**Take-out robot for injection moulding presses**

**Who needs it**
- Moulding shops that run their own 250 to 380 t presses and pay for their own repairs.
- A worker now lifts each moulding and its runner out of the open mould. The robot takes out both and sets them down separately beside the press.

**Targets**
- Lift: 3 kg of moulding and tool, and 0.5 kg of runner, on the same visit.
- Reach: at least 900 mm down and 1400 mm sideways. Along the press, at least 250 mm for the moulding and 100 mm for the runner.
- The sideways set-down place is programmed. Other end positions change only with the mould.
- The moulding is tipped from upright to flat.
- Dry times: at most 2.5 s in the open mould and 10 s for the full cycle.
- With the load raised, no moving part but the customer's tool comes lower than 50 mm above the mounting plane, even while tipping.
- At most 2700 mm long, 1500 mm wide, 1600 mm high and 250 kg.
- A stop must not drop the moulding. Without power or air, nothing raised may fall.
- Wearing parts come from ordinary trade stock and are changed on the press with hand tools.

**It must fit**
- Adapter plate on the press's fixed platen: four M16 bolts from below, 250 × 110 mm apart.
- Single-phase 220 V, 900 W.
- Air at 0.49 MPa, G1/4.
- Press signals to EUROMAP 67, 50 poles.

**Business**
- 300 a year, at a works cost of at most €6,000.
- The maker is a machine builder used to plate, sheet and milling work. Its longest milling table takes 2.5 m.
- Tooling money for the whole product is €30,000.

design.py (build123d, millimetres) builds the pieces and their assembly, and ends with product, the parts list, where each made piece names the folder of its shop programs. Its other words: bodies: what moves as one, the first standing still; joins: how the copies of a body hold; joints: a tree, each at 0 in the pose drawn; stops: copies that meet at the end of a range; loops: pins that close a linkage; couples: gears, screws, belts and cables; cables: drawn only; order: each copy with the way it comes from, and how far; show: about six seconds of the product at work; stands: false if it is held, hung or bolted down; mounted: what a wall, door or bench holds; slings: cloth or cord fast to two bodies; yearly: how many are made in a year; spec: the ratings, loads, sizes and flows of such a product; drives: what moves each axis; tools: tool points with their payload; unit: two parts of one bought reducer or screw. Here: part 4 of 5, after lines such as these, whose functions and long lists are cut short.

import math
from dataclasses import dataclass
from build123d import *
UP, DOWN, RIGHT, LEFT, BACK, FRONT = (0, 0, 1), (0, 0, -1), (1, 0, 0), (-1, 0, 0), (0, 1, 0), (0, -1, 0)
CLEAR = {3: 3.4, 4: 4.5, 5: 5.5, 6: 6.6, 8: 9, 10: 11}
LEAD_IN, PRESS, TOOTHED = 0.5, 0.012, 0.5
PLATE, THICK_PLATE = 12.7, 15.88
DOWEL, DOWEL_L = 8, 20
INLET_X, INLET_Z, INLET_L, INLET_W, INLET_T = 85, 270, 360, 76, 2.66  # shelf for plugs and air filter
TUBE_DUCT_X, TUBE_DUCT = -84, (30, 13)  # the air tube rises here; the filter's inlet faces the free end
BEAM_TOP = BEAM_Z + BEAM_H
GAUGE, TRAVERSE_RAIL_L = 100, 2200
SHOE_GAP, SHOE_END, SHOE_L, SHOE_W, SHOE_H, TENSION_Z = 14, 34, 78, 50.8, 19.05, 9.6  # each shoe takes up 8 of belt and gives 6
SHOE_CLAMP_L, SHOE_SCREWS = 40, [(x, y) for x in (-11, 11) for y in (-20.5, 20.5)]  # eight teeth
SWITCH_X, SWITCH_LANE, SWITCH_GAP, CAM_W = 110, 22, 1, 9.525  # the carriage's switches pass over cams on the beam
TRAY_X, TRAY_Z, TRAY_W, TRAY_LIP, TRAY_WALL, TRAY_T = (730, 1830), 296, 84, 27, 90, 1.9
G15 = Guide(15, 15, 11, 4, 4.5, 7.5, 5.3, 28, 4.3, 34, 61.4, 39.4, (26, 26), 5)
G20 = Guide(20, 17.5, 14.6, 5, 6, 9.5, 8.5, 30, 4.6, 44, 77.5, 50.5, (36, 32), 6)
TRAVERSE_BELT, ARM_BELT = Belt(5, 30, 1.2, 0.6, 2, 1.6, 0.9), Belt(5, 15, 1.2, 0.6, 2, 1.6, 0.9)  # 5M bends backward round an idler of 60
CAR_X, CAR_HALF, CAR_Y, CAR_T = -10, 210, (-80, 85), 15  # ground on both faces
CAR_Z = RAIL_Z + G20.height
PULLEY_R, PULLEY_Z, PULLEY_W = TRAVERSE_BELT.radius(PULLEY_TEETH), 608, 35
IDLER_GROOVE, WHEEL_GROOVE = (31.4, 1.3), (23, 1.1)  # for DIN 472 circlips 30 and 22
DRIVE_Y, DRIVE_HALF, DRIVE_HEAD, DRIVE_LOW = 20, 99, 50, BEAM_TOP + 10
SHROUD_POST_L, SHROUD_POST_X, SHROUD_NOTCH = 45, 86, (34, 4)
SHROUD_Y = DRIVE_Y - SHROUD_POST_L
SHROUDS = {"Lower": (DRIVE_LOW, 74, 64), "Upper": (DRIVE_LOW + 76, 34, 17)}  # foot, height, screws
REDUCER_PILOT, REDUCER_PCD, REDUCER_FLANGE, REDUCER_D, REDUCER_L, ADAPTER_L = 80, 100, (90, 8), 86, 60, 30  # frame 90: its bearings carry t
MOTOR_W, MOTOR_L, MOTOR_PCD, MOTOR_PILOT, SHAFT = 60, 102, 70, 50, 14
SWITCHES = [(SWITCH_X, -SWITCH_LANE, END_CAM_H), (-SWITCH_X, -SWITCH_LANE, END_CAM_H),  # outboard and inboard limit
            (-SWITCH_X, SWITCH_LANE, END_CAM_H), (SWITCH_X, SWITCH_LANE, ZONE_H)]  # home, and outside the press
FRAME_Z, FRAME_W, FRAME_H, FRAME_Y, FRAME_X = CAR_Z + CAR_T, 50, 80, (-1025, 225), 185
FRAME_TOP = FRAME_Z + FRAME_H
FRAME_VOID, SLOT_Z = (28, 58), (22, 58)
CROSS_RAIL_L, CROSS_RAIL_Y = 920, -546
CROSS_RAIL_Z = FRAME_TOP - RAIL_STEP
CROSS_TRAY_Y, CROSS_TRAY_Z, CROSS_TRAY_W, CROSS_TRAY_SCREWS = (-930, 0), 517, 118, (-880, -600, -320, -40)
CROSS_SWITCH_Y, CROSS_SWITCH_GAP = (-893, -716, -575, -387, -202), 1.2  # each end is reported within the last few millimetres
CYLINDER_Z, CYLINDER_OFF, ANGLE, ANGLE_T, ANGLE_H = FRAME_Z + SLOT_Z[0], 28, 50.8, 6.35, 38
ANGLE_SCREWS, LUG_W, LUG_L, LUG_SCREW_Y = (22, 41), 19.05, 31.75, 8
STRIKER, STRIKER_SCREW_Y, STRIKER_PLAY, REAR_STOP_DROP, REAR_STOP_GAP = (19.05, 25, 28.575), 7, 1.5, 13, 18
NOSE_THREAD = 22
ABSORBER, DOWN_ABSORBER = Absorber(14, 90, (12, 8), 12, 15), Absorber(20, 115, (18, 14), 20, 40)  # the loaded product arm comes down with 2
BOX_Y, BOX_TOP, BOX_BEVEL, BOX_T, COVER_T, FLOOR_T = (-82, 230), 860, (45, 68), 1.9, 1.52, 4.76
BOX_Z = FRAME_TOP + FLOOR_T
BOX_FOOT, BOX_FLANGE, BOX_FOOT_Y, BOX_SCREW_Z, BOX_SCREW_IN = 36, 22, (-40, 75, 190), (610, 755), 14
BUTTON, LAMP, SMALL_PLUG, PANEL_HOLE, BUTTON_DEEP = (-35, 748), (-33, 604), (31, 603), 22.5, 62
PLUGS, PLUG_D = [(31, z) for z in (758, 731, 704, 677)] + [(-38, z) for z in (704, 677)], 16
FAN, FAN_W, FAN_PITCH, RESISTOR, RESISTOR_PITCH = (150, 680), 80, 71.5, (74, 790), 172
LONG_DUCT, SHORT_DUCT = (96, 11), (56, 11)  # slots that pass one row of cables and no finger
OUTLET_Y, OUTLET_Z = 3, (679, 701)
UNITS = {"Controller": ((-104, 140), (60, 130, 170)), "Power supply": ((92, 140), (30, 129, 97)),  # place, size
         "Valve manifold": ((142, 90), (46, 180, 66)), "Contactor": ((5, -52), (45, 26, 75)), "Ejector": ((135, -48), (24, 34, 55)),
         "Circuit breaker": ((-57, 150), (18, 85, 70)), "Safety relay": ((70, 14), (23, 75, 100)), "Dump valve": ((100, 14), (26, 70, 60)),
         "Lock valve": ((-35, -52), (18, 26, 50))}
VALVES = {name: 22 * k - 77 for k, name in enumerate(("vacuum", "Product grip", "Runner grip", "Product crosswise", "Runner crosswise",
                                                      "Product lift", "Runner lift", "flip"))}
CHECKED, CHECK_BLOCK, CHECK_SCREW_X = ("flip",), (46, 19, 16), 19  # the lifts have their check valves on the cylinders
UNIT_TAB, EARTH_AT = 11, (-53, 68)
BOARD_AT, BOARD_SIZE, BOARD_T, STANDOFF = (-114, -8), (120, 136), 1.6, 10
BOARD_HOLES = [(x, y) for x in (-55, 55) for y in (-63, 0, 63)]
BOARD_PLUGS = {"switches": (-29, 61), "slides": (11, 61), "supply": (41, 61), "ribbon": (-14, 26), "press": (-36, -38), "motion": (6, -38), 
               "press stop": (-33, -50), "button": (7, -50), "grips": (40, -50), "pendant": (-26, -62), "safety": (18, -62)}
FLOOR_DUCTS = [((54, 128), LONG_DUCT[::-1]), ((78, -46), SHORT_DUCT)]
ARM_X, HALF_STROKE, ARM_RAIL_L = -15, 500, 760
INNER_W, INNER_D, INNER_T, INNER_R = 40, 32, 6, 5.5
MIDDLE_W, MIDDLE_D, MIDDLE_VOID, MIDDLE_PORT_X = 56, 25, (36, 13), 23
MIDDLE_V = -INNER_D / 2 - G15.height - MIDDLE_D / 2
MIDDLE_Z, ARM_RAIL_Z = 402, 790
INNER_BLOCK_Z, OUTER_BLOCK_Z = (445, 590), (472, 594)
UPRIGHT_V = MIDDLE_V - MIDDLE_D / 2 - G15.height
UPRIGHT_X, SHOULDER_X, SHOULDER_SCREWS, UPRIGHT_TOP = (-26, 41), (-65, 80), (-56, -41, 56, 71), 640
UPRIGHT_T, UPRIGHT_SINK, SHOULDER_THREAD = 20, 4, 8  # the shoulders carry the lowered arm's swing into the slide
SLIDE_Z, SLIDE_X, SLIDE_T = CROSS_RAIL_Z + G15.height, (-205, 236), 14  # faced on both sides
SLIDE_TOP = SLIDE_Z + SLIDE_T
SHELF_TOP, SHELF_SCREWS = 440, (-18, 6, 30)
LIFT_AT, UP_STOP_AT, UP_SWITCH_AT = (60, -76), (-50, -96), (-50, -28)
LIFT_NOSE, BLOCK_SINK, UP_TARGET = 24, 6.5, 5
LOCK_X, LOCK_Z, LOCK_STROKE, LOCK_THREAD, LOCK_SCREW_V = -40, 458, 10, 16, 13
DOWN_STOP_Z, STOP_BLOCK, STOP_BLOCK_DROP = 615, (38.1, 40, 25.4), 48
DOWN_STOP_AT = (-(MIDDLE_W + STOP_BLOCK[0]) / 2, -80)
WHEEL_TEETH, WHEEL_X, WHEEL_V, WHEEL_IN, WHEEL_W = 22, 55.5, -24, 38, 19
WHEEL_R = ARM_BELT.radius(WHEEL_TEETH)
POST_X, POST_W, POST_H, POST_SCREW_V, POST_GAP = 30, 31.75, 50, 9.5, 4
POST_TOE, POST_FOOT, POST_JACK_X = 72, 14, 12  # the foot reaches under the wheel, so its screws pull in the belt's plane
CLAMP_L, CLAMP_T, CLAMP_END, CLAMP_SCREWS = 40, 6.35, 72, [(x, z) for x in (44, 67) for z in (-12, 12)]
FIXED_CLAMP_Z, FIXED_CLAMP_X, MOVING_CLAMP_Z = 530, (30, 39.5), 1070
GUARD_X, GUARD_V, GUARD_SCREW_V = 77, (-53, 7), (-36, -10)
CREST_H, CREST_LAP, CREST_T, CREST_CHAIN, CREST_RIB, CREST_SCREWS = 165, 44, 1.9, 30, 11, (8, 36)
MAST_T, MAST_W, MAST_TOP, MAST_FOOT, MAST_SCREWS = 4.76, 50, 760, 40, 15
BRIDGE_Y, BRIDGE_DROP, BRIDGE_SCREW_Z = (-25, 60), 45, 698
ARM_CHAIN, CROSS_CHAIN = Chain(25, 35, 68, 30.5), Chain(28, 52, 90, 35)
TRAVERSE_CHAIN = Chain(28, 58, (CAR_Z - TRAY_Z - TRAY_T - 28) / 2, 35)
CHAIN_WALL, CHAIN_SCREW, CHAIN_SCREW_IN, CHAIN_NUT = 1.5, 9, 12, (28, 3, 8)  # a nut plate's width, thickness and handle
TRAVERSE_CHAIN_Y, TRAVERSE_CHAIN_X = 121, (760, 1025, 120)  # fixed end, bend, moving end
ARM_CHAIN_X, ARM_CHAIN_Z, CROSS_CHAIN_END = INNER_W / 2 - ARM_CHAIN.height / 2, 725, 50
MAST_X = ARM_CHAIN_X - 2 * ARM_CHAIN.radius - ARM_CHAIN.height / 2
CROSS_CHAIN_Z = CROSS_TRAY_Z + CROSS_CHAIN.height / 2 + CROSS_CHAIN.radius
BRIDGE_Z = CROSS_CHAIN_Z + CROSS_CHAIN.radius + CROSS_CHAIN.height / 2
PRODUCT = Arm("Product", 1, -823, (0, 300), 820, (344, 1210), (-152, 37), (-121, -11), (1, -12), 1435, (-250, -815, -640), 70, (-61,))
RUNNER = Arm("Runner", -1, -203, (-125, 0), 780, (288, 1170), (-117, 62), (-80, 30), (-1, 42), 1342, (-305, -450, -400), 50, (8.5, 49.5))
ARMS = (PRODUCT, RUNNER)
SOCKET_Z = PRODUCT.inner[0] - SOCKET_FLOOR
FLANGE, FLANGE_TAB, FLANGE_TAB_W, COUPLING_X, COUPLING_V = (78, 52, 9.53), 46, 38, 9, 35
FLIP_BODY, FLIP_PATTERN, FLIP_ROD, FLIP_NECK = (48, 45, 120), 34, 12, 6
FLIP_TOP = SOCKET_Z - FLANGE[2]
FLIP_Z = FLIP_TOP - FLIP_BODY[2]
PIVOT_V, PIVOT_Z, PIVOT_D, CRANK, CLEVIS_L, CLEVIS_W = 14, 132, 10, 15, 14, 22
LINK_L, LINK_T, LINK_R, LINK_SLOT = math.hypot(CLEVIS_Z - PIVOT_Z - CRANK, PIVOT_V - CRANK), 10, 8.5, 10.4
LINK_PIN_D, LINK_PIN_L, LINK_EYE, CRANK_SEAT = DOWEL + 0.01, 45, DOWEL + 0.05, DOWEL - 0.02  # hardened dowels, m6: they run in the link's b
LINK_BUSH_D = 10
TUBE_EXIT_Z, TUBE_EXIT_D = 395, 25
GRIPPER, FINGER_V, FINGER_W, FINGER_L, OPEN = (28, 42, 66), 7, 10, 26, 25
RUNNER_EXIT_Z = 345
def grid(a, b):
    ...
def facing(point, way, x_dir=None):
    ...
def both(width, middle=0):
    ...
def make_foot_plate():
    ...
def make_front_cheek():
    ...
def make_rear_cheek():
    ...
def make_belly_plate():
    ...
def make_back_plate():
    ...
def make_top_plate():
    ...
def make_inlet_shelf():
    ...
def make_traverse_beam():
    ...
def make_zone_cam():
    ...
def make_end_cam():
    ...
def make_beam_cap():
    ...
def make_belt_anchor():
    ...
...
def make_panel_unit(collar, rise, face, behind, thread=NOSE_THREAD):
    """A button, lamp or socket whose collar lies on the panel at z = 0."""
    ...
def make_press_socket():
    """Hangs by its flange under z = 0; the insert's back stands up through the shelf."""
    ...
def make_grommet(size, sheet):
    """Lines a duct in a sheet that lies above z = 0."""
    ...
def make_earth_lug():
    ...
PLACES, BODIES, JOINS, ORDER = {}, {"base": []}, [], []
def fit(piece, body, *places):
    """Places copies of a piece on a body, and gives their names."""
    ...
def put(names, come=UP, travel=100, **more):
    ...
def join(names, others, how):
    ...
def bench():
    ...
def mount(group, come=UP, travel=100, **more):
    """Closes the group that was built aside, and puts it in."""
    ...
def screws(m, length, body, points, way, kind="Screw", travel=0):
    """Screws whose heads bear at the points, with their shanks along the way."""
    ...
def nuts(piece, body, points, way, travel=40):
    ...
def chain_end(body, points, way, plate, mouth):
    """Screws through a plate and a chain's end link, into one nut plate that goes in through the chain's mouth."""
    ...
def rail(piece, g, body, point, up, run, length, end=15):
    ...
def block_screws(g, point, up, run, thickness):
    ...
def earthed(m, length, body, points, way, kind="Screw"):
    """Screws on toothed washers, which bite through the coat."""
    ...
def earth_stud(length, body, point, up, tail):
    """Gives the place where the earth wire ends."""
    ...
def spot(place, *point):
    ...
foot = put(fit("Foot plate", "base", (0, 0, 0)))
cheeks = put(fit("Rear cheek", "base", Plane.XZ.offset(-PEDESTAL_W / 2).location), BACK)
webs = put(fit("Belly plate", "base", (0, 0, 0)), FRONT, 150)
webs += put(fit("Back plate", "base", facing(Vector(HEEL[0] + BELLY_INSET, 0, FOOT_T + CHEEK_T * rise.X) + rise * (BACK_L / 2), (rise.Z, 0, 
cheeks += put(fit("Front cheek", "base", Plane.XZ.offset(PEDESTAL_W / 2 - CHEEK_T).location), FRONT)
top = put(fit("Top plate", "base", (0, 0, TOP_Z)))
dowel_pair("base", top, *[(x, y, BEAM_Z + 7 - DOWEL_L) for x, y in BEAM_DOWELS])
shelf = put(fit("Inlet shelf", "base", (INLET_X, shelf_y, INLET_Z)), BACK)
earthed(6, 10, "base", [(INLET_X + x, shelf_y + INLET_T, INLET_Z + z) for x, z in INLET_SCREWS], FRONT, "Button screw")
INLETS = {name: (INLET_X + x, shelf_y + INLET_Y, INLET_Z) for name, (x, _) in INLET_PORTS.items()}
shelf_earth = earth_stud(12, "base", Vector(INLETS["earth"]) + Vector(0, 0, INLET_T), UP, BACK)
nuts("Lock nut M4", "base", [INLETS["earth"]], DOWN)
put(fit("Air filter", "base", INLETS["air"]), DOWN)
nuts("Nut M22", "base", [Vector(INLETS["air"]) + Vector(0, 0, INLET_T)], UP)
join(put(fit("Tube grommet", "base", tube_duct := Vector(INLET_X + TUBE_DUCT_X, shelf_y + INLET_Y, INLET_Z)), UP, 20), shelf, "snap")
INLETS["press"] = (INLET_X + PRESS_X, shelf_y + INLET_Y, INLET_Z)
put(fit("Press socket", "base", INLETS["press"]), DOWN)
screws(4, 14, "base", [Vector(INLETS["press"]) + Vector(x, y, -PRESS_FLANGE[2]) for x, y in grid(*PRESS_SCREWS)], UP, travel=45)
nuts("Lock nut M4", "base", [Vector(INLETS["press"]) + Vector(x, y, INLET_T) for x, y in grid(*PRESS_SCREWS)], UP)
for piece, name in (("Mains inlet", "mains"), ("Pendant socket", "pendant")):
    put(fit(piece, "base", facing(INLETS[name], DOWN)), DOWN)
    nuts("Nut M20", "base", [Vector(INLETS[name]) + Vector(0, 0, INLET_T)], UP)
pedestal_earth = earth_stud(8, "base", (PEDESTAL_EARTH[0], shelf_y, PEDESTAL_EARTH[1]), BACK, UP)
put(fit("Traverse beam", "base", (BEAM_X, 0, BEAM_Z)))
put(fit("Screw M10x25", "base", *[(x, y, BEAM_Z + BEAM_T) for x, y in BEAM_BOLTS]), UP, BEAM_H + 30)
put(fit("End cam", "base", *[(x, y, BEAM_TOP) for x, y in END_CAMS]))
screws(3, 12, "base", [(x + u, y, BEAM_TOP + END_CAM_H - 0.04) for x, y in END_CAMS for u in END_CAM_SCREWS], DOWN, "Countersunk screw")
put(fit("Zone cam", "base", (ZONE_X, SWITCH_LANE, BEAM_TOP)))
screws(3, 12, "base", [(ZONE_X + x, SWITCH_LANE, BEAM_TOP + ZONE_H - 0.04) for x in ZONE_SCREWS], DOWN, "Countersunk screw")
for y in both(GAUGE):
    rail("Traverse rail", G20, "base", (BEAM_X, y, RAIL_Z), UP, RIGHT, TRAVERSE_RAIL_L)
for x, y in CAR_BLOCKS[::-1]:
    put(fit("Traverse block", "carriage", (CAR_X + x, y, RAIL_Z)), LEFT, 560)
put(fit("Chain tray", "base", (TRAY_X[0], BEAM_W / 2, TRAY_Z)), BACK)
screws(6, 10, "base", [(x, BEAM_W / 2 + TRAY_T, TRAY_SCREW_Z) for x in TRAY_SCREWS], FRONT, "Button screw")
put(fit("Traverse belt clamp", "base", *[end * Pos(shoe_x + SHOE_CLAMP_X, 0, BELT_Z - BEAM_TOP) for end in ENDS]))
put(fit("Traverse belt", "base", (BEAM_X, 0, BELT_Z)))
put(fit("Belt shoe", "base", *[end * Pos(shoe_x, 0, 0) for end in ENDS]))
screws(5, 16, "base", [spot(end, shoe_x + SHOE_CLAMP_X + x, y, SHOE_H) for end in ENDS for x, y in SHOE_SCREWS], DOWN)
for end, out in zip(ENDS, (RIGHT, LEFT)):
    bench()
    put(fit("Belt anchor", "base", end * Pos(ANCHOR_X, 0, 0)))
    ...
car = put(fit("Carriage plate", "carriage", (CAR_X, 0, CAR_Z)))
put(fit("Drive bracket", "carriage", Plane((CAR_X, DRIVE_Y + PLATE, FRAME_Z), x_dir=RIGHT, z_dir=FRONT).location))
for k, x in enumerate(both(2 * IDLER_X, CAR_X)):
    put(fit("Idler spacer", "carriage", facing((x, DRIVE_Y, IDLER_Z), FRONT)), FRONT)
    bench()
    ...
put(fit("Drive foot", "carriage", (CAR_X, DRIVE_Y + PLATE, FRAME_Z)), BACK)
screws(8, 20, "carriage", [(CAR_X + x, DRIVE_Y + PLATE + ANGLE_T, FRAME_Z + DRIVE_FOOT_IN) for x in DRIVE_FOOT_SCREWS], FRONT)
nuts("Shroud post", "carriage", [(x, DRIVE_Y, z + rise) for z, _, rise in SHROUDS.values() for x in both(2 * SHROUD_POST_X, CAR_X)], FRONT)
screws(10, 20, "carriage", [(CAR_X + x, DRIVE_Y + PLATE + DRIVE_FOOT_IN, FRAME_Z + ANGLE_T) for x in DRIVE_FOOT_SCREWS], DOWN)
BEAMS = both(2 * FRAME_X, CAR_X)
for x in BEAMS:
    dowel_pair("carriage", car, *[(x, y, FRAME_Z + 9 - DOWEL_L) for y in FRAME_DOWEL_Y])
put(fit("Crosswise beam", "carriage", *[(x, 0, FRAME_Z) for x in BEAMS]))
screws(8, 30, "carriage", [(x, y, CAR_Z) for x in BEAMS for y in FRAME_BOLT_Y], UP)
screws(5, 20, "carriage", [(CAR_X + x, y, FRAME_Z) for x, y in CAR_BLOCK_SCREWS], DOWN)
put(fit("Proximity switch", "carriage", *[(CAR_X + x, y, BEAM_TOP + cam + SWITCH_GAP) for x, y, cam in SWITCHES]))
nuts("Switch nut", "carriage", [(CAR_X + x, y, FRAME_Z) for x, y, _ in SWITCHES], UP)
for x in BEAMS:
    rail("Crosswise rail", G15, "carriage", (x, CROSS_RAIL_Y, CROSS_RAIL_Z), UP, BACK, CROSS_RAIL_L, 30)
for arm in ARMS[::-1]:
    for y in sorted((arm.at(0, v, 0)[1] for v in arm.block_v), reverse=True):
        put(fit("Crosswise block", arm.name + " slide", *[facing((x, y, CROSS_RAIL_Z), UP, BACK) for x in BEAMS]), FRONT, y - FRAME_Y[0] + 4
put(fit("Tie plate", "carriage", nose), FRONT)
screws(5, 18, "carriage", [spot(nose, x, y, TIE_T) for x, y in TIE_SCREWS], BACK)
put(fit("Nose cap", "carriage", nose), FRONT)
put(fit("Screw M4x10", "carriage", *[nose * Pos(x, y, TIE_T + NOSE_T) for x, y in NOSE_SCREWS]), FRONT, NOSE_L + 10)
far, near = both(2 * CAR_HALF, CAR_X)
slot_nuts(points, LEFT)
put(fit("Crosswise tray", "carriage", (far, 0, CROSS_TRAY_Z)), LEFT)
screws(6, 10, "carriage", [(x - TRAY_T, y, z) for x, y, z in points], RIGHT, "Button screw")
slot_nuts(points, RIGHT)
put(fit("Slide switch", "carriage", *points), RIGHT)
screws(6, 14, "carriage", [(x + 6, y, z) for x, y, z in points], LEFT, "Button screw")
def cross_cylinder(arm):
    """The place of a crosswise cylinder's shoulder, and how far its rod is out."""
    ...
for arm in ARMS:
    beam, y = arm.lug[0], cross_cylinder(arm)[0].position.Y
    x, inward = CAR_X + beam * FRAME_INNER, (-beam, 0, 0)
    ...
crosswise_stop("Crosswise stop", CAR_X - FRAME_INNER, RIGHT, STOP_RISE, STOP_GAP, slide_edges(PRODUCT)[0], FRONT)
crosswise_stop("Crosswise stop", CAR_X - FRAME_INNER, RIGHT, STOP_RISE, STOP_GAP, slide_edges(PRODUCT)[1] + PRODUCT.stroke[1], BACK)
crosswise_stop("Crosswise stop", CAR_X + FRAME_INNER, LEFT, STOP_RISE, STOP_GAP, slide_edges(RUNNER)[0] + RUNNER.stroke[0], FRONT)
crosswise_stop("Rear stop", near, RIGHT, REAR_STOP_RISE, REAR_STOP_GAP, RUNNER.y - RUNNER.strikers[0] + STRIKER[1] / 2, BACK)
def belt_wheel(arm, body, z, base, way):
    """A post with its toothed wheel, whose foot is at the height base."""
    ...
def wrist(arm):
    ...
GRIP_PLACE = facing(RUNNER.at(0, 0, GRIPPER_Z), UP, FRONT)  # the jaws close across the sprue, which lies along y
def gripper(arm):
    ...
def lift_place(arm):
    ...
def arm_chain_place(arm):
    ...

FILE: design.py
def build_arm(arm):
    """An arm with its slide, built on a bench and lowered between the beams."""
    name, at, out, back = arm.name, arm.at, arm.way(BACK), arm.way(FRONT)
    slide, middle, inner = (f"{name} {part}" for part in ("slide", "middle", "inner"))
    bench()
    put(fit(name + " middle stage", middle, at(0, MIDDLE_V, MIDDLE_Z)))
    seats = [at(0, -INNER_D / 2, z) for z in INNER_BLOCK_Z]
    put(fit("Inner block", middle, *[facing(p, back, UP) for p in seats]), out)
    put(fit("Screw M4x10", middle, *[facing(p, back) for seat in seats for p in block_screws(G15, seat, back, UP, (MIDDLE_D - MIDDLE_VOID[1]) / 2)]), back, 40)
    rail("Middle rail", G15, middle, at(0, MIDDLE_V - MIDDLE_D / 2, ARM_RAIL_Z), back, UP, ARM_RAIL_L)
    seats = [at(0, MIDDLE_V - MIDDLE_D / 2, z) for z in OUTER_BLOCK_Z]
    for seat in seats[::-1]:
        put(fit("Middle block", slide, facing(seat, back, UP)), DOWN, 260)
    put(fit("Upright", slide, facing(at(0, UPRIGHT_MID, SHELF_TOP), FRONT, RIGHT)), back)
    screws(4, 20, slide, [p for seat in seats for p in block_screws(G15, seat, back, UP, UPRIGHT_T - UPRIGHT_SINK)], out)
    put(fit(name + " slide plate", slide, at(0, 0, SLIDE_Z)), DOWN, 220)
    screws(SHOULDER_THREAD, 30, slide, [at(x, UPRIGHT_MID, SLIDE_Z) for x in SHOULDER_SCREWS], UP)
    put(fit("Striker", slide, *[at(STRIKER_X, v, SLIDE_Z) for v in arm.strikers]), DOWN)
    screws(5, 25, slide, [at(STRIKER_X, v + u, SLIDE_TOP) for v in arm.strikers for u in both(2 * STRIKER_SCREW_Y)], DOWN)
    put(fit("Down absorber", slide, facing(at(*DOWN_STOP_AT, DOWN_STOP_Z), DOWN)), UP, 130)
    nuts("Down absorber nut", slide, [at(*DOWN_STOP_AT, SLIDE_Z)], DOWN, 100)
    put(fit("Fixed belt arm", slide, arm.lay(*both(CLAMP_L, FIXED_CLAMP_Z))), RIGHT)
    screws(5, 30, slide, [at(x, UPRIGHT_V - UPRIGHT_T, z) for x, z in FIXED_CLAMP_SCREWS], out)
    bench()
    put(fit("Cylinder shelf", slide, arm.lay(SHELF_TOP - PLATE, SHELF_TOP)))
    put(fit("Shock absorber", slide, at(*UP_STOP_AT, MIDDLE_Z)))
    nuts("Absorber nut", slide, [at(*UP_STOP_AT, SHELF_TOP)], UP, 60)
    put(fit("Proximity switch", slide, at(*UP_SWITCH_AT, MIDDLE_Z + UP_TARGET + 1)))
    nuts("Switch nut", slide, [at(*UP_SWITCH_AT, SHELF_TOP)], UP)
    put(fit("Lock block", slide, at(LOCK_X, MIDDLE_V, SHELF_TOP)))
    screws(4, 20, slide, [at(LOCK_X, v, SHELF_TOP - PLATE) for v in both(2 * LOCK_SCREW_V, MIDDLE_V)], UP)
    lock = facing(at(LOCK_X - PLATE / 2, MIDDLE_V, LOCK_Z), RIGHT)
    put(fit("Lock cylinder", slide, lock) + fit("Lock pin", name + " lock", lock), LEFT)
    mount(name + " shelf", DOWN)
    screws(6, 25, slide, [at(x, UPRIGHT_MID, SHELF_TOP - PLATE) for x in SHELF_SCREWS], UP)
    put(fit(name + " lift cylinder", slide, lift_place(arm)) + fit(name + " lift rod", middle, lift_place(arm)), UP, 900)
    nuts("Nut M24", slide, [at(*LIFT_AT, SHELF_TOP - PLATE)], DOWN, 60)
    nuts("Rod nut", middle, [at(*LIFT_AT, MIDDLE_Z + 5)], DOWN)
    low, high = wheel_z(arm)
    bench()
    put(fit("Bottom plate", middle, arm.lay(MIDDLE_Z - THICK_PLATE, MIDDLE_Z)))
    belt_wheel(arm, name + " lower wheel", low, MIDDLE_Z, UP)
    screws(5, 30, middle, [at(WHEEL_X, v, MIDDLE_Z - THICK_PLATE) for v in both(2 * POST_SCREW_V, WHEEL_V)], UP)
    screws(UP_TARGET, 12, middle, [at(*UP_SWITCH_AT, MIDDLE_Z)], DOWN)
    mount(name + " bottom", DOWN)
    screws(5, 30, middle, [at(x, MIDDLE_V, MIDDLE_Z - THICK_PLATE) for x in both(2 * MIDDLE_PORT_X)], UP)
    nuts("Rod nut", middle, [at(*LIFT_AT, MIDDLE_Z - THICK_PLATE)], DOWN)
    bench()
    put(fit(name + " inner stage", inner, at(0, 0, arm.inner[0])))
    rail("Inner rail", G15, inner, at(0, -INNER_D / 2, ARM_RAIL_Z - 2), back, UP, ARM_RAIL_L)
    put(fit("Moving belt arm", inner, arm.lay(*both(CLAMP_L, MOVING_CLAMP_Z))), RIGHT)
    screws(4, 12, inner, [at(INNER_W / 2 + CLAMP_T, 7, z) for z in both(22, MOVING_CLAMP_Z)], LEFT)
    put(fit("Chain crest", inner, at(INNER_W / 2, 0, arm.inner[1])), RIGHT)
    screws(4, 8, inner, [at(INNER_W / 2 + CREST_T, 0, z) for z in crest_screw_z(arm)], LEFT, "Button screw")
    mount(name + " inner stage", UP, 1000)
    bench()
    put(fit("Top end plate", middle, arm.lay(arm.top, arm.top + THICK_PLATE)))
    belt_wheel(arm, name + " upper wheel", high, arm.top - POST_GAP, DOWN)
    screws(5, 30, middle, [at(WHEEL_X, v, arm.top + THICK_PLATE) for v in both(2 * POST_SCREW_V, WHEEL_V)], DOWN)
    screws(5, 25, middle, [at(x, WHEEL_V, arm.top - POST_GAP + 25) for x in both(2 * POST_JACK_X, WHEEL_X)], DOWN)
    mount(name + " top", UP, 260)
    screws(5, 30, middle, [at(x, MIDDLE_V, arm.top + THICK_PLATE) for x in both(2 * MIDDLE_PORT_X)], DOWN)
    put(fit(name + " doubling belt", middle, at(WHEEL_X, WHEEL_V - 0.08, low)), in_place="wound")
    for body, v, z, way in ((slide, WHEEL_V - WHEEL_R, FIXED_CLAMP_Z, back), (inner, WHEEL_V + WHEEL_R, MOVING_CLAMP_Z, out)):
        put(fit("Doubling belt clamp", body, facing(at(WHEEL_X, v, z), way, UP)), path=[[-5 * c for c in way], [60, 0, 0]])
        screws(4, 14, body, [Vector(at(x, v, z + u)) - Vector(way) * 7 for x, u in CLAMP_SCREWS], way)
    stop, stop_x = arm.top - STOP_BLOCK_DROP, DOWN_STOP_AT[0]
    bench()
    put(fit("Depth stop", middle, facing(at(stop_x, MIDDLE_V, stop), UP, (arm.side, 0, 0))))
    nuts("Thin nut M8", middle, [at(stop_x, DOWN_STOP_AT[1], stop)], DOWN)
    screws(8, arm.stop_screw, middle, [at(stop_x, DOWN_STOP_AT[1], DOWN_STOP_Z + HALF_STROKE + 5.3)], UP, "Hex screw")
    mount(name + " depth stop", LEFT)
    screws(6, 50, middle, [at(-MIDDLE_W / 2 - STOP_BLOCK[0], MIDDLE_V, z) for z in depth_holes(stop)], RIGHT)
    put(fit(name + " belt guard", middle, at(0, 0, MIDDLE_Z)), UP, 900)
    screws(4, 10, middle, [at(GUARD_X, v, z) for v in GUARD_SCREW_V for z in (MIDDLE_Z - THICK_PLATE / 2, arm.top + THICK_PLATE / 2)], LEFT)
    put(fit("Chain mast", slide, at(MAST_X, 0, SLIDE_TOP)))
    screws(5, 16, slide, [at(MAST_X + 24, v, SLIDE_TOP + MAST_T) for v in both(2 * MAST_SCREWS)], DOWN)
    put(fit(name + " arm chain", slide, arm_chain_place(arm)), UP, 760)
    chain_end(slide, [at(MAST_X - MAST_T, v, ARM_CHAIN_Z + CHAIN_SCREW_IN) for v in both(2 * CHAIN_SCREW)], RIGHT, MAST_T, DOWN)
    chain_end(inner, [at(INNER_W / 2 + CREST_T, v, arm.inner[1] + CREST_CHAIN + CHAIN_SCREW_IN) for v in both(2 * CHAIN_SCREW)], LEFT, CREST_T, DOWN)
    (wrist if arm is PRODUCT else gripper)(arm)
    mount(name + " arm", UP, 600)
    screws(4, 12, slide, [p for x, v in slide_blocks(arm) for p in block_screws(G15, at(x, v, CROSS_RAIL_Z), UP, BACK, SLIDE_T - BLOCK_SINK)], DOWN, travel=20)
    screws(6, 25, slide, [at(lug_x(arm), v, SLIDE_TOP) for v in both(2 * LUG_SCREW_Y, arm.lug[1])], DOWN)
    x, bend, fixed = arm.cross_chain
    put(fit(name + " crosswise chain", "carriage", facing((x, bend, CROSS_CHAIN_Z), LEFT, FRONT)), path=[[0, 0, 30], [-200, 0, 0]])
    chain_end("carriage", [(u, fixed - CHAIN_SCREW_IN, CROSS_TRAY_Z - TRAY_T) for u in both(2 * CHAIN_SCREW, x)], UP, TRAY_T, BACK)
    put(fit(name + " chain bridge", slide, at(MAST_X - MAST_T, 0, BRIDGE_Z)), BACK)
    screws(5, 18, slide, [at(MAST_X - 2 * MAST_T, v, BRIDGE_SCREW_Z) for v in both(2 * MAST_SCREWS)], RIGHT)
    nuts("Lock nut M5", slide, [at(MAST_X, v, BRIDGE_SCREW_Z) for v in both(2 * MAST_SCREWS)], RIGHT, 20)
    chain_end(slide, [(u, arm.y + CROSS_CHAIN_END - CHAIN_SCREW_IN, BRIDGE_Z + MAST_T) for u in both(2 * CHAIN_SCREW, x)], DOWN, MAST_T, BACK)


# Traverse chain
put(fit("Traverse chain", "base", facing((TRAVERSE_CHAIN_X[1], TRAVERSE_CHAIN_Y, CAR_Z - TRAVERSE_CHAIN.height / 2 - TRAVERSE_CHAIN.radius), FRONT, RIGHT)), path=[[900, 0, 0], [0, 100, 0]])
chain_end("base", [(TRAVERSE_CHAIN_X[0] + CHAIN_SCREW_IN, y, TRAY_Z) for y in both(2 * CHAIN_SCREW, TRAVERSE_CHAIN_Y)], UP, TRAY_T, LEFT)
chain_end("carriage", [(CAR_X + x, y, FRAME_Z) for x, y in CAR_CHAIN_SCREWS], DOWN, CAR_T, LEFT)

# Servo drive
floor = put(fit("Box floor", "carriage", (CAR_X, 0, FRAME_TOP)), UP, 200)
for piece, ((x, y), _), run in zip(("Long grommet", "Short grommet"), FLOOR_DUCTS, (BACK, RIGHT)):
    join(put(fit(piece, "carriage", facing((CAR_X + x, y, FRAME_TOP), UP, run)), UP, 20), floor, "snap")
DRIVE = Plane((CAR_X, DRIVE_Y + PLATE, PULLEY_Z), x_dir=LEFT, z_dir=BACK).location
bench()
put(fit("Reducer case", "carriage", DRIVE) + fit("Reducer output", "pulley", DRIVE) + (sun := fit("Reducer input", "rotor", DRIVE)), BACK)
put(fit("Key", "pulley", DRIVE * Pos(0, 0, KEY_Z)), UP, 20)
mount("reducer", BACK)
screws(6, 20, "carriage", [spot(DRIVE, x, y, REDUCER_FLANGE[1]) for x, y in REDUCER_SCREWS], FRONT, travel=110)
put(fit("Servo motor case", "carriage", DRIVE * Pos(0, 0, MOTOR_Z)) + (rotor := fit("Servo motor rotor", "rotor", DRIVE * Pos(0, 0, MOTOR_Z))), BACK)
join(rotor, sun, "clamp")
screws(5, 16, "carriage", [spot(DRIVE, x, y, MOTOR_Z + 7) for x, y in MOTOR_SCREWS], FRONT)
put(fit("Drive pulley", "pulley", DRIVE * Pos(0, 0, -DRIVE_Y - PLATE)), FRONT, 40)
put(fit("End washer", "pulley", facing((CAR_X, HUB[0], PULLEY_Z), FRONT)), FRONT, 20)
screws(8, 20, "pulley", [(CAR_X, HUB[0] - END_WASHER[2], PULLEY_Z)], BACK, travel=25)
put(fit("Traverse belt loop", "carriage", (CAR_X, 0, PULLEY_Z)), in_place="threaded")
for (name, (z, _, rise)), lift in zip(SHROUDS.items(), (FRAME_Z + 2 - DRIVE_LOW, 0.5)):
    put(fit(name + " shroud", "carriage", (CAR_X, 0, z)), path=[[0, 0, lift], [0, -140, 0]])
    screws(5, 10, "carriage", [(x, SHROUD_Y - COVER_T, z + rise) for x in both(2 * SHROUD_POST_X, CAR_X)], BACK)

for arm in ARMS:
    build_arm(arm)

# Control box
for name, ((x, y), _) in UNITS.items():
    put(fit(name, "carriage", (CAR_X + x, y, BOX_Z)))
    screws(4, 8, "carriage", [(CAR_X + x, y, BOX_Z + 3) for x, y in unit_screws(name)], DOWN)
CHECKS = {row: Vector(CAR_X + x, y + VALVES[row], BOX_Z + size[2]) for row in CHECKED for (x, y), size in [UNITS["Valve manifold"]]}
put(fit("Check block", "carriage", *CHECKS.values()))
screws(3, 20, "carriage", [seat + Vector(x, 0, CHECK_BLOCK[2]) for seat in CHECKS.values() for x in both(2 * CHECK_SCREW_X)], DOWN)
box_earth = earth_stud(6, "carriage", (CAR_X + EARTH_AT[0], EARTH_AT[1], BOX_Z), UP, BACK)
board = Vector(CAR_X + BOARD_AT[0], BOARD_AT[1], BOX_Z)
put(fit("Standoff", "carriage", *[board + Vector(x, y, 0) for x, y in BOARD_HOLES]))
put(fit("IO board", "carriage", board + Vector(0, 0, STANDOFF)))
screws(3, 6, "carriage", [board + Vector(x, y, STANDOFF + BOARD_T) for x, y in BOARD_HOLES], DOWN)


def end_wall(piece, x, inward):
    """Opens a group with a wall and the nuts for the cover; these are clinched into the sheet"""
    bench()
    sheet = put(fit(piece, "carriage", (x, 0, BOX_Z)))
    for y, way in zip(BOX_INSIDE, (BACK, FRONT)):
        join(nuts("Clinch nut", "carriage", [(x + inward * BOX_SCREW_IN, y + way[1] * BOX_T, z) for z in BOX_SCREW_Z], way, 10), sheet, "press")
    return sheet


wall = end_wall("Fan wall", far, 1)
join(put(fit("Outlet grommet", "carriage", *[facing((far, OUTLET_Y, z), RIGHT, BACK) for z in OUTLET_Z]), RIGHT, 20), wall, "snap")
put(fit("Fan", "carriage", facing((far + BOX_T, *FAN), RIGHT, BACK)), RIGHT)
screws(4, 35, "carriage", [(far, FAN[0] + y, FAN[1] + z) for y, z in grid(FAN_PITCH, FAN_PITCH)], RIGHT)
nuts("Lock nut M4", "carriage", [(far + BOX_T + 25, FAN[0] + y, FAN[1] + z) for y, z in grid(FAN_PITCH, FAN_PITCH)], RIGHT)
put(fit("Braking resistor", "carriage", facing((far + BOX_T, *RESISTOR), RIGHT, BACK)), RIGHT)
screws(4, 10, "carriage", [(far, y, RESISTOR[1]) for y in both(RESISTOR_PITCH, RESISTOR[0])], RIGHT, "Button screw")
nuts("Lock nut M4", "carriage", [(far + BOX_T + 2, y, RESISTOR[1]) for y in both(RESISTOR_PITCH, RESISTOR[0])], RIGHT)
mount("fan wall", UP, 320)
wall = end_wall("Panel wall", near, -1)
for piece, place in (("Stop button", BUTTON), ("Signal lamp", LAMP)):
    put(fit(piece, "carriage", facing((near, *place), RIGHT)), RIGHT)
    nuts("Nut M22", "carriage", [(near - BOX_T, *place)], LEFT)
join(put(fit("Hole plug", "carriage", *[facing((near, *place), RIGHT) for place in PLUGS]), RIGHT, 20), wall, "snap")
join(put(fit("Small plug", "carriage", facing((near, *SMALL_PLUG), RIGHT)), RIGHT, 20), wall, "snap")
mount("panel wall", UP, 320)
earthed(5, 16, "carriage", [(x, y, BOX_Z + BOX_T) for x in BEAMS for y in BOX_FOOT_Y], DOWN)
put(fit("Box cover", "carriage", (CAR_X, 0, FRAME_TOP)), UP, 320)
for y, way, fasten in zip(BOX_Y, (BACK, FRONT), (screws, earthed)):
    fasten(4, 8, "carriage", [(x, y, z) for x in both(2 * (CAR_HALF - BOX_SCREW_IN), CAR_X) for z in BOX_SCREW_Z], way, "Button screw")


def copies(piece, solid):
    return [place * solid for place in PLACES[piece]]


# ---- Cables and air tubes

def cable(d, finish, body, *corners):
    """Runs through corners (x, y, z) or (x, y, z, radius); a body's name among them carries those that follow."""
    points = []
    for corner in corners:
        if isinstance(corner, str):
            body = corner
        else:
            corner = tuple(corner)
            points.append((body, Vector(corner[:3]), corner[3] if len(corner) > 3 else 3.6 * d))
    ways = [(b[1] - a[1]).normalized() for a, b in zip(points, points[1:])]
    through = [(*points[0][:2], ways[0])]
    for (body, here, radius), come, go in zip(points[1:], ways, ways[1:]):
        reach = max(2, radius * math.tan(math.radians(come.get_angle(go)) / 2))
        through += [(body, p, way) for p, way in ((here - come * reach, come), (here + go * reach, go))]
    through.append((*points[-1][:2], ways[-1]))
    kept = [p for p, before in zip(through, [None] + through) if not before or (p[1] - before[1]).length > 0.5]
    return {"d": d, "finish": finish, "through": [[body, [round(c, 2) for c in p], [round(c, 3) for c in way]] for body, p, way in kept]}


WIRE, AIR, EARTH = "black rubber", "#2b2b2b plastic", "#6aa121 plastic"
(DUCT, _), (LOW_DUCT, LOW_DUCT_Y) = ((CAR_X + x, y) for (x, y), _ in FLOOR_DUCTS)
UNDER_FLOOR = FRAME_Z + 50


def terminal(name, dx=0, dy=0):
    (x, y), (_, _, height) = UNITS[name]
    return Vector(CAR_X + x + dx, y + dy, BOX_Z + height)


def port(row, dx):
    """A working port of one of the eight valves."""
    return terminal("Valve manifold", dx, VALVES[row]) + Vector(0, 0, CHECK_BLOCK[2] * (row in CHECKED))


def plug(name, dx=0):
    return board + Vector(*BOARD_PLUGS[name], STANDOFF + BOARD_T) + Vector(dx, 0, 0)


def over(point, z):
    return (point.X, point.Y, z)


def jumper(d, start, end, z, finish=WIRE):
    """Up from one terminal, across at a height, and down to the other."""
    return cable(d, finish, "carriage", start, over(start, z), over(end, z), end)


def supply_line(d, finish, lane, start, end, z):
    """From the inlet shelf through the traverse chain, and up into the box."""
    (fixed, bend, moving), r, y = TRAVERSE_CHAIN_X, TRAVERSE_CHAIN.radius - 2, TRAVERSE_CHAIN_Y + lane
    high = CAR_Z - TRAVERSE_CHAIN.height / 2 - 2
    return cable(d, finish, "base", *start, (fixed - 200, y, high - 2 * r), (bend + r, y, high - 2 * r, r), (bend + r, y, high, r),
                 "carriage", (moving - 20, y, high), (DUCT, y, high), (DUCT, y, z), over(end, z), end)


def from_socket(name, lane, rise):
    x, y, z = INLETS[name]
    return [(x, y, z + 20), (x, y, z + rise), (400, TRAVERSE_CHAIN_Y + lane, z + rise)]


air_x, air_y, air_z = INLETS["air"]
CABLES = [
    supply_line(10, AIR, 18, [(air_x + 38, air_y, air_z - 21), (tube_duct.X + 6, air_y, air_z - 21), (tube_duct.X + 6, air_y, air_z + 105), (400, TRAVERSE_CHAIN_Y + 18, air_z + 105)],
                terminal("Valve manifold", 14, VALVES["Product grip"]), 740),
    supply_line(8, WIRE, 6, from_socket("mains", 6, 56), terminal("Circuit breaker", 0, 34), 715),
    supply_line(3, WIRE, -24.5, [(air_x, air_y - 20, air_z - 21), (air_x, air_y - 33, air_z - 21), (air_x - 45, air_y - 33, air_z - 21), (air_x - 45, air_y - 26, air_z + 45),
                                 (400, air_y - 22, air_z + 45)], plug("switches", 14), 742),
    cable(3, EARTH, "base", Vector(INLETS["mains"]) + Vector(0, -7, 24), Vector(INLETS["mains"]) + Vector(0, -9, 42), pedestal_earth + Vector(0, 18, 0), pedestal_earth),

    cable(3, EARTH, "base", Vector(INLETS["mains"]) + Vector(7, 0, 24), Vector(INLETS["mains"]) + Vector(9, 2, 42), over(shelf_earth, INLET_Z + 36), shelf_earth),
    jumper(3, terminal("Circuit breaker", 6, 22), box_earth, 650, EARTH),
    jumper(7, terminal("Circuit breaker", -3, -34), terminal("Contactor", 14), 722),
    supply_line(10, WIRE, -5, from_socket("press", -5, 88), (plug("press", 4) + plug("press stop", 4)) / 2, 800),  # its cores part to both plugs
    supply_line(8, WIRE, -16, from_socket("pendant", -16, 72), terminal("Controller", 18, -45), 790),
    jumper(5, terminal("Controller", -2, -58), plug("pendant"), 770),
    jumper(7, terminal("Contactor", -14), terminal("Controller", 18, -58), 775),
    jumper(5, terminal("Circuit breaker", 5, -28), terminal("Power supply", 0, -55), 690),
    jumper(6, plug("safety"), terminal("Safety relay", 0, -28), 712),
    jumper(4, terminal("Safety relay", -6, -14), terminal("Contactor", 4, 6), 690),
    jumper(5, terminal("Power supply", 0, -40), plug("supply"), 760),
    jumper(7, plug("motion"), terminal("Valve manifold", 18, VALVES["Product crosswise"]), 730),
    jumper(4, plug("grips", -8), terminal("Valve manifold", 18, VALVES["vacuum"]), 720),
    jumper(3, plug("dump", -6), terminal("Dump valve", 0, -28), 696),
    jumper(3, plug("dump", 4), terminal("Lock valve", 0, -8), 640),
    jumper(5, plug("ribbon"), terminal("Controller", -14, -58), 755, "grey plastic"),
    jumper(7, terminal("Controller", 18, -5), spot(DRIVE, 0, MOTOR_W / 2 + 12, MOTOR_Z + 35), 770),
    jumper(6, terminal("Controller", 18, 55), spot(DRIVE, 0, MOTOR_W / 2 + 9, MOTOR_Z + MOTOR_L - 12), 765),
    jumper(3, terminal("Ejector", 5, -8), plug("switches", 4), 686),
    jumper(6, port("vacuum", -12), terminal("Ejector", -5, 8), 655, AIR),
    jumper(10, terminal("Valve manifold", 14, VALVES["Runner grip"]), terminal("Dump valve", 0, -14), 690, AIR),
    jumper(10, terminal("Dump valve", 0, 20), terminal("Valve manifold", 14, VALVES["Runner crosswise"]), 672, AIR),
    jumper(4, terminal("Dump valve", 0, 3), terminal("Lock valve", 4, 0), 705, AIR),
    cable(5, WIRE, "carriage", terminal("Controller", 8, 45), over(terminal("Controller", 8, 45), RESISTOR[1]), (far + BOX_T + 70, RESISTOR[0] + 60, RESISTOR[1]),
          (far + BOX_T + 20, RESISTOR[0] + 60, RESISTOR[1])),
    cable(3, WIRE, "carriage", (far + 14, FAN[0] - FAN_W / 2, FAN[1] - 25), (far + 14, 75, FAN[1] - 25), over(plug("grips", 10), FAN[1] - 25), plug("grips", 10)),
    cable(3, WIRE, "carriage", (near - 30, *LAMP), (near - 45, *LAMP), (near - 45, LAMP[0], 676), over(plug("grips", 3), 676), plug("grips", 3)),
    cable(6, WIRE, "carriage", (near - BUTTON_DEEP, *BUTTON), (100, *BUTTON), over(plug("button"), BUTTON[1]), plug("button")),
]
for k, (x, y, cam) in enumerate(SWITCHES):  # in front of the shrouds, to the short duct
    end, lane, under = plug("switches", -12 + 3.5 * k), LOW_DUCT + (20, 16, 12, 24)[k], UNDER_FLOOR + 16 - 3.5 * k
    CABLES.append(cable(3, WIRE, "carriage", (CAR_X + x, y, BEAM_TOP + cam + SWITCH_GAP + 45), (CAR_X + x, y, under), *[(CAR_X + x, LOW_DUCT_Y, under)] * (x < 0),
                        (lane, LOW_DUCT_Y, under), (lane, LOW_DUCT_Y, 668), over(end, 668), end))
for k, y in enumerate(CROSS_SWITCH_Y):  # the near beam's lower slot is their duct
    x, z, end = near - 6.2 + 3.2 * (k // 3), CYLINDER_Z + (-4, 0, 4, -2, 2)[k], plug("slides", -12 + 3.5 * k)
    CABLES.append(cable(3, WIRE, "carriage", (near + 3, y, FRAME_Z + SLOT_Z[1] - 18), (near + 3, y, CYLINDER_Z), (near - 5, y + 35, CYLINDER_Z), (x, y + 70, z), (x, FRAME_Y[1] + 14, z),
                        (120, FRAME_Y[1] + 14, z), (DUCT, 166 - 4 * k, z + 30), (DUCT, 166 - 4 * k, 668), (-50, 62 - 4 * k, 668), over(end, 668), end))
for k, (arm, rear) in enumerate((arm, rear) for arm in ARMS for rear in (False, True)):
    start, end = spot(cross_cylinder(arm)[0], *CROSSES[arm.name].socket(rear)[0]), port(arm.name + " crosswise", 12 * rear - 12)
    duct = (DUCT, 88) if rear and arm is RUNNER else (LOW_DUCT - 24 + 8 * k, LOW_DUCT_Y)
    CABLES.append(cable(6, AIR, "carriage", start, (start.X, duct[1], start.Z), (*duct, start.Z), (*duct, 682), over(end, 682), end))


def turn_y(arm, lane):
    return arm.y + CROSS_CHAIN_END + 50 - lane / 3


def arm_line(arm, d, finish, lane, row, start, *rest):
    """Out of the box, along the tray and through the arm's crosswise chain, to its slide."""
    (x, bend, fixed), r = arm.cross_chain, CROSS_CHAIN.radius + row
    x, y, z = x + lane, OUTLET_Y + lane - 22 * arm.side, OUTLET_Z[row > 0]
    return cable(d, finish, "carriage", start, over(start, z), (far + 70, y, z), (x, y, z), (x, y, CROSS_CHAIN_Z - r), (x, bend - r, CROSS_CHAIN_Z - r, r),
                 (x, bend - r, CROSS_CHAIN_Z + r, r), arm.name + " slide", (x, turn_y(arm, lane), CROSS_CHAIN_Z + r), *rest)


def to_slide(arm, d, finish, lane, start, x, z, *rest):
    return arm_line(arm, d, finish, lane, -7, start, (x, turn_y(arm, lane), z), *rest)


def to_tool(arm, d, finish, lane, start, dx, dy, *rest):
    """On through the arm's chain, whose arch rides at the middle stage's speed, and down inside the inner stage."""
    x, y, r, low = ARM_X + ARM_CHAIN_X - 2 + dx, arm.y + dy, ARM_CHAIN.radius - 2 + dx, SLIDE_TOP + 60 + dy
    return arm_line(arm, d, finish, lane, 2, start, (x - 2 * r, turn_y(arm, lane), low), (x - 2 * r, y, low), (x - 2 * r, y, ARM_CHAIN_Z),
                    arm.name + " middle", (x - 2 * r, y, arch_z(arm) + r, r), (x, y, arch_z(arm) + r, r), arm.name + " inner", (x, y, arm.inner[1]), *rest)


for arm in ARMS:
    at, drop = arm.at, arm.at(0, arm.slide_v[1] + 10, 0)[1]
    front, rear = (spot(lift_place(arm), *LIFT.socket(end)[0]) for end in (False, True))
    if arm is PRODUCT:  # the lift cylinder's tubes lie along the slide's edge
        z, way = SLIDE_TOP + 10, [at(-185, 50, 0), at(-185, -135, 0), (front.X, arm.y - 135)]
    else:  # or cross over the upright
        z, way = UPRIGHT_TOP + 6, [(ARM_X + 190, turn_y(arm, -13)), (ARM_X + 190, front.Y - 40)]
    lock, switch = Vector(at(LOCK_X - PLATE / 2 - 44, MIDDLE_V, LOCK_Z)), Vector(at(*UP_SWITCH_AT, MIDDLE_Z + UP_TARGET + 46))
    CABLES += [
        *[arm_line(arm, 8, AIR, lane, -7, port(arm.name + " lift", dx), (arm.cross_chain[0] + lane, turn_y(arm, lane), level),
                   *[(*p[:2], level, 25) for p in way], over(end, level), end) for lane, dx, level, end in ((-18, -10, z, front), (-8, 2, z + 9, rear))],
        *[cable(4, AIR, arm.name + " slide", *[spot(lift_place(arm), *LIFT.pilot(end, lane)) for end in (False, True)]) for lane in (-3, 3)],
        to_slide(arm, 4, AIR, 4, terminal("Lock valve", 4 * arm.side, 8), lock.X - 18, 640, (lock.X - 18, drop, 640), (lock.X - 18, drop, LOCK_Z), (lock.X - 18, lock.Y, LOCK_Z), lock),
        to_slide(arm, 3, WIRE, 14, plug("slides", 7 - 1.5 * arm.side), lock.X - 12, 640, (lock.X - 12, drop, 640), (lock.X - 12, drop, UNDER_FLOOR),
                 over(switch, UNDER_FLOOR), switch),
    ]
at, exit_z = PRODUCT.at, TUBE_EXIT_Z
for lane, start, dx, dy, d, finish, past, end in (
        (-18, port("flip", -10), -4, -3.5, 6, AIR, -24, at(-15, FLIP_BODY[1] / 2 + 6, FLIP_Z + FLIP_PORTS[0] + 12)),
        (-8, port("flip", 2), 2.5, -3.5, 6, AIR, 24, at(15, FLIP_BODY[1] / 2 + 6, FLIP_Z + FLIP_PORTS[1] + 12)),
        (4, terminal("Ejector", 5, 8), 0.5, 3.5, 6, AIR, 0, at(COUPLING_X, COUPLING_V, SOCKET_Z + 14)),
        (14, port("Product grip", -12), -5.5, 4.5, 6, AIR, 0, at(-COUPLING_X, COUPLING_V, SOCKET_Z + 14)),
        (20, plug("switches", 10), 5, 4.5, 3, WIRE, 30, at(FLIP_BODY[0] / 2 - 4, FLIP_BODY[1] / 2, FLIP_TOP - 20))):
    x, end = ARM_X + ARM_CHAIN_X - 2 + dx, Vector(end)
    CABLES.append(to_tool(PRODUCT, d, finish, lane, start, dx, dy, (x, PRODUCT.y + dy, exit_z + 2 + dy), (x - 2, PRODUCT.y + COUPLING_V, exit_z - 8 + dy),
                          *([at(past, COUPLING_V + 2, SOCKET_Z + 14), at(past, COUPLING_V, FLIP_TOP - 6)] if past else []), end))
exit_z, side = RUNNER_EXIT_Z, GRIPPER[0] / 2
for lane, start, dx, d, finish, way in ((-18, port("Runner grip", -12), 1, 4, AIR, [(-side - 9, 8, 70), (-side - 9, 8, 36)]),
                                        (-8, port("Runner grip", -2), -3, 4, AIR, [(-side - 9, -8, 70), (-side - 9, -8, 36)]),
                                        (4, plug("slides", 12), -6.5, 3, WIRE, [(-24, -25, 85), (22, -25, 62), (side + 4, 0, 56), (side + 2.5, 0, 44)])):
    x = ARM_X + ARM_CHAIN_X - 2 + dx
    CABLES.append(to_tool(RUNNER, d, finish, lane, start, dx, 0, (x, RUNNER.y, exit_z + 8), (x, RUNNER.y + 24, exit_z - 4), *[spot(GRIP_PLACE, *p) for p in way]))


if __name__ == "__main__":
    assembly = Compound(children=[
        *copies("Foot plate", make_foot_plate()),  # Foot plate
        *copies("Rear cheek", make_rear_cheek()),  # Rear cheek
        *copies("Belly plate", make_belly_plate()),  # Belly plate
        *copies("Back plate", make_back_plate()),  # Back plate
        *copies("Front cheek", make_front_cheek()),  # Front cheek
        *copies("Top plate", make_top_plate()),  # Top plate
        *copies("Dowel 8x20", make_dowel(DOWEL, DOWEL_L)),  # Dowel 8x20
        *copies("Diamond pin", make_diamond_pin()),  # Diamond pin
        *copies("Inlet shelf", make_inlet_shelf()),  # Inlet shelf
        *copies("Toothed washer M6", sleeve(6.4, 11, TOOTHED)),  # Toothed washer M6
        *copies("Toothed washer M4", sleeve(4.3, 8, TOOTHED)),  # Toothed washer M4
        *copies("Earth lug", make_earth_lug()),  # Earth lug
        *copies("Lock nut M4", make_nut(4, 7, 5)),  # Lock nut M4
        *copies("Air filter", make_air_filter()),  # Air filter
        *copies("Nut M22", make_nut(NOSE_THREAD, 30, 7)),  # Nut M22
        *copies("Tube grommet", make_grommet(TUBE_DUCT, INLET_T)),  # Tube grommet
        *copies("Mains inlet", make_panel_unit(26, 12, 20, 24, 20)),  # Mains inlet
        *copies("Nut M20", make_nut(20, 24, 4)),  # Nut M20
        *copies("Press socket", make_press_socket()),  # Press socket
        *copies("Pendant socket", make_panel_unit(26, 12, 20, 24, 20)),  # Pendant socket
        *copies("Traverse beam", make_traverse_beam()),  # Traverse beam
        *copies("End cam", make_end_cam()),  # End cam
        *copies("Zone cam", make_zone_cam()),  # Zone cam
        *copies("Traverse rail", make_rail(G20, TRAVERSE_RAIL_L)),  # Traverse rail
        *copies("Traverse block", make_block(G20)),  # Traverse block
        *copies("Chain tray", make_chain_tray()),  # Chain tray
        *copies("Traverse belt clamp", make_belt_clamp(TRAVERSE_BELT, SHOE_CLAMP_L, SHOE_W, 9, SHOE_SCREWS, 5)),  # Traverse belt clamp
        *copies("Traverse belt", make_belt_run()),  # Traverse belt
        *copies("Belt shoe", make_belt_shoe()),  # Belt shoe
        *copies("Belt anchor", make_belt_anchor()),  # Belt anchor
        *copies("Thin nut M8", make_nut(8, 13, 4)),  # Thin nut M8
        *copies("Buffer", make_buffer()),  # Buffer
        *copies("Buffer stud", make_stud(8, 60)),  # Buffer stud
        *copies("Beam cap", make_beam_cap()),  # Beam cap
        *copies("Carriage plate", make_carriage_plate()),  # Carriage plate
        *copies("Drive bracket", make_drive_bracket()),  # Drive bracket
        *copies("Idler spacer", make_idler_spacer()),  # Idler spacer
        *copies("Belt idler", make_belt_idler()),  # Belt idler
        *copies("Idler bearing outer ring", sleeve(16.5, 30, 9)),  # Idler bearing outer ring
        *copies("Idler bearing inner ring", sleeve(10, 16.4, 9)),  # Idler bearing inner ring
        *copies("Idler bearing circlip", make_circlip(IDLER_GROOVE)),  # Idler bearing circlip
        *copies("Drive foot", make_drive_foot()),  # Drive foot
        *copies("Shroud post", make_standoff(5, 8, SHROUD_POST_L)),  # Shroud post
        *copies("Crosswise beam", make_crosswise_beam()),  # Crosswise beam
        *copies("Crosswise rail", make_rail(G15, CROSS_RAIL_L, 30)),  # Crosswise rail
        *copies("Crosswise block", make_block(G15)),  # Crosswise block
        *copies("Tie plate", make_tie_plate()),  # Tie plate
        *copies("Nose cap", make_nose_cap()),  # Nose cap
        *copies("Slot nut", make_slot_nut()),  # Slot nut
        *copies("Crosswise tray", make_crosswise_tray()),  # Crosswise tray
        *copies("Slide switch", make_slide_switch()),  # Slide switch
        *copies("Cylinder bracket", make_cylinder_bracket()),  # Cylinder bracket
        *copies("Product crosswise cylinder", make_cylinder(CROSSES["Product"])),  # Product crosswise cylinder
        *copies("Product crosswise rod", make_piston(CROSSES["Product"])),  # Product crosswise rod
        *copies("Rod nut", make_nut(10, 16, 5)),  # Rod nut
        *copies("Product rod lug", make_product_rod_lug()),  # Product rod lug
        *copies("Runner crosswise cylinder", make_cylinder(CROSSES["Runner"])),  # Runner crosswise cylinder
        *copies("Runner crosswise rod", make_piston(CROSSES["Runner"])),  # Runner crosswise rod
        *copies("Runner rod lug", make_runner_rod_lug()),  # Runner rod lug
        *copies("Slot bar", make_slot_bar()),  # Slot bar
        *copies("Crosswise stop", make_crosswise_stop()),  # Crosswise stop
        *copies("Rear stop", make_rear_stop()),  # Rear stop
        *copies("Shock absorber", make_absorber(ABSORBER)),  # Shock absorber
        *copies("Absorber nut", make_nut(ABSORBER.d, 21, 7)),  # Absorber nut
        *copies("Proximity switch", make_proximity()),  # Proximity switch
        *copies("Switch nut", make_nut(8, 13, 4)),  # Switch nut
        *copies("Traverse chain", make_chain(TRAVERSE_CHAIN, TRAVERSE_LEGS)),  # Traverse chain
        *copies("Chain nut plate", make_chain_nut()),  # Chain nut plate
        *copies("Box floor", make_box_floor()),  # Box floor
        *copies("Long grommet", make_grommet(LONG_DUCT, FLOOR_T)),  # Long grommet
        *copies("Short grommet", make_grommet(SHORT_DUCT, FLOOR_T)),  # Short grommet
        *copies("Reducer case", make_reducer_case()),  # Reducer case
        *copies("Reducer output", make_reducer_output()),  # Reducer output
        *copies("Reducer input", make_reducer_input()),  # Reducer input
        *copies("Key", make_key()),  # Key
        *copies("Servo motor case", make_motor_case()),  # Servo motor case
        *copies("Servo motor rotor", make_motor_rotor()),  # Servo motor rotor
        *copies("Drive pulley", make_drive_pulley()),  # Drive pulley
        *copies("End washer", sleeve(*END_WASHER)),  # End washer
        *copies("Traverse belt loop", make_belt_loop()),  # Traverse belt loop
        *copies("Lower shroud", make_lower_shroud()),  # Lower shroud
        *copies("Upper shroud", make_upper_shroud()),  # Upper shroud
        *copies("Product middle stage", make_product_middle_stage()),  # Product middle stage
        *copies("Inner block", make_block(G15)),  # Inner block
        *copies("Middle rail", make_rail(G15, ARM_RAIL_L)),  # Middle rail
        *copies("Middle block", make_block(G15)),  # Middle block
        *copies("Upright", make_upright()),  # Upright
        *copies("Product slide plate", make_product_slide_plate()),  # Product slide plate
        *copies("Striker", make_striker()),  # Striker
        *copies("Down absorber", make_absorber(DOWN_ABSORBER)),  # Down absorber
        *copies("Down absorber nut", make_nut(DOWN_ABSORBER.d, 26, 8)),  # Down absorber nut
        *copies("Fixed belt arm", make_fixed_belt_arm()),  # Fixed belt arm
        *copies("Cylinder shelf", make_cylinder_shelf()),  # Cylinder shelf
        *copies("Lock block", make_lock_block()),  # Lock block
        *copies("Lock cylinder", make_lock_case()),  # Lock cylinder
        *copies("Lock pin", make_lock_pin()),  # Lock pin
        *copies("Product lift cylinder", make_cylinder(LIFT)),  # Product lift cylinder
        *copies("Product lift rod", make_piston(LIFT)),  # Product lift rod
        *copies("Nut M24", make_nut(LIFT_NOSE, 32, 8)),  # Nut M24
        *copies("Bottom plate", make_bottom_plate()),  # Bottom plate
        *copies("Wheel post", make_wheel_post()),  # Wheel post
        *copies("Wheel spacer", make_wheel_spacer()),  # Wheel spacer
        *copies("Belt wheel", make_belt_wheel()),  # Belt wheel
        *copies("Wheel bearing outer ring", sleeve(12.6, 22, 7)),  # Wheel bearing outer ring
        *copies("Wheel bearing inner ring", sleeve(8, 12.5, 7)),  # Wheel bearing inner ring
        *copies("Wheel bearing circlip", make_circlip(WHEEL_GROOVE)),  # Wheel bearing circlip
        *copies("Product inner stage", make_product_inner_stage()),  # Product inner stage
        *copies("Inner rail", make_rail(G15, ARM_RAIL_L)),  # Inner rail
        *copies("Moving belt arm", make_moving_belt_arm()),  # Moving belt arm
        *copies("Chain crest", make_chain_crest()),  # Chain crest
        *copies("Top end plate", make_top_end_plate()),  # Top end plate
        *copies("Product doubling belt", make_doubling_belt(PRODUCT)),  # Product doubling belt
        *copies("Doubling belt clamp", make_belt_clamp(ARM_BELT, CLAMP_L, 31, 7, [(z, x - WHEEL_X) for x, z in CLAMP_SCREWS], CLEAR[4])),  # Doubling belt clamp
        *copies("Depth stop", make_depth_stop()),  # Depth stop
        *copies("Product belt guard", make_product_belt_guard()),  # Product belt guard
        *copies("Chain mast", make_chain_mast()),  # Chain mast
        *copies("Product arm chain", make_chain(ARM_CHAIN, arm_legs(PRODUCT))),  # Product arm chain
        *copies("Flip cylinder", make_flip_cylinder()),  # Flip cylinder
        *copies("Flip rod", make_flip_rod()),  # Flip rod
        *copies("Wrist flange", make_wrist_flange()),  # Wrist flange
        *copies("Tool coupling", make_coupling()),  # Tool coupling
        *copies("Wrist socket", make_wrist_socket()),  # Wrist socket
        *copies("Flip block", make_flip_block()),  # Flip block
        *copies("Pivot bush", sleeve(PIVOT_D + 0.02, 14.04, 16)),  # Pivot bush
        *copies("Link bush", sleeve(LINK_EYE, LINK_BUSH_D + 0.04, LINK_T)),  # Link bush
        *copies("Wrist link", make_wrist_link()),  # Wrist link
        *copies("Dowel 8x45", make_dowel(LINK_PIN_D, LINK_PIN_L)),  # Dowel 8x45
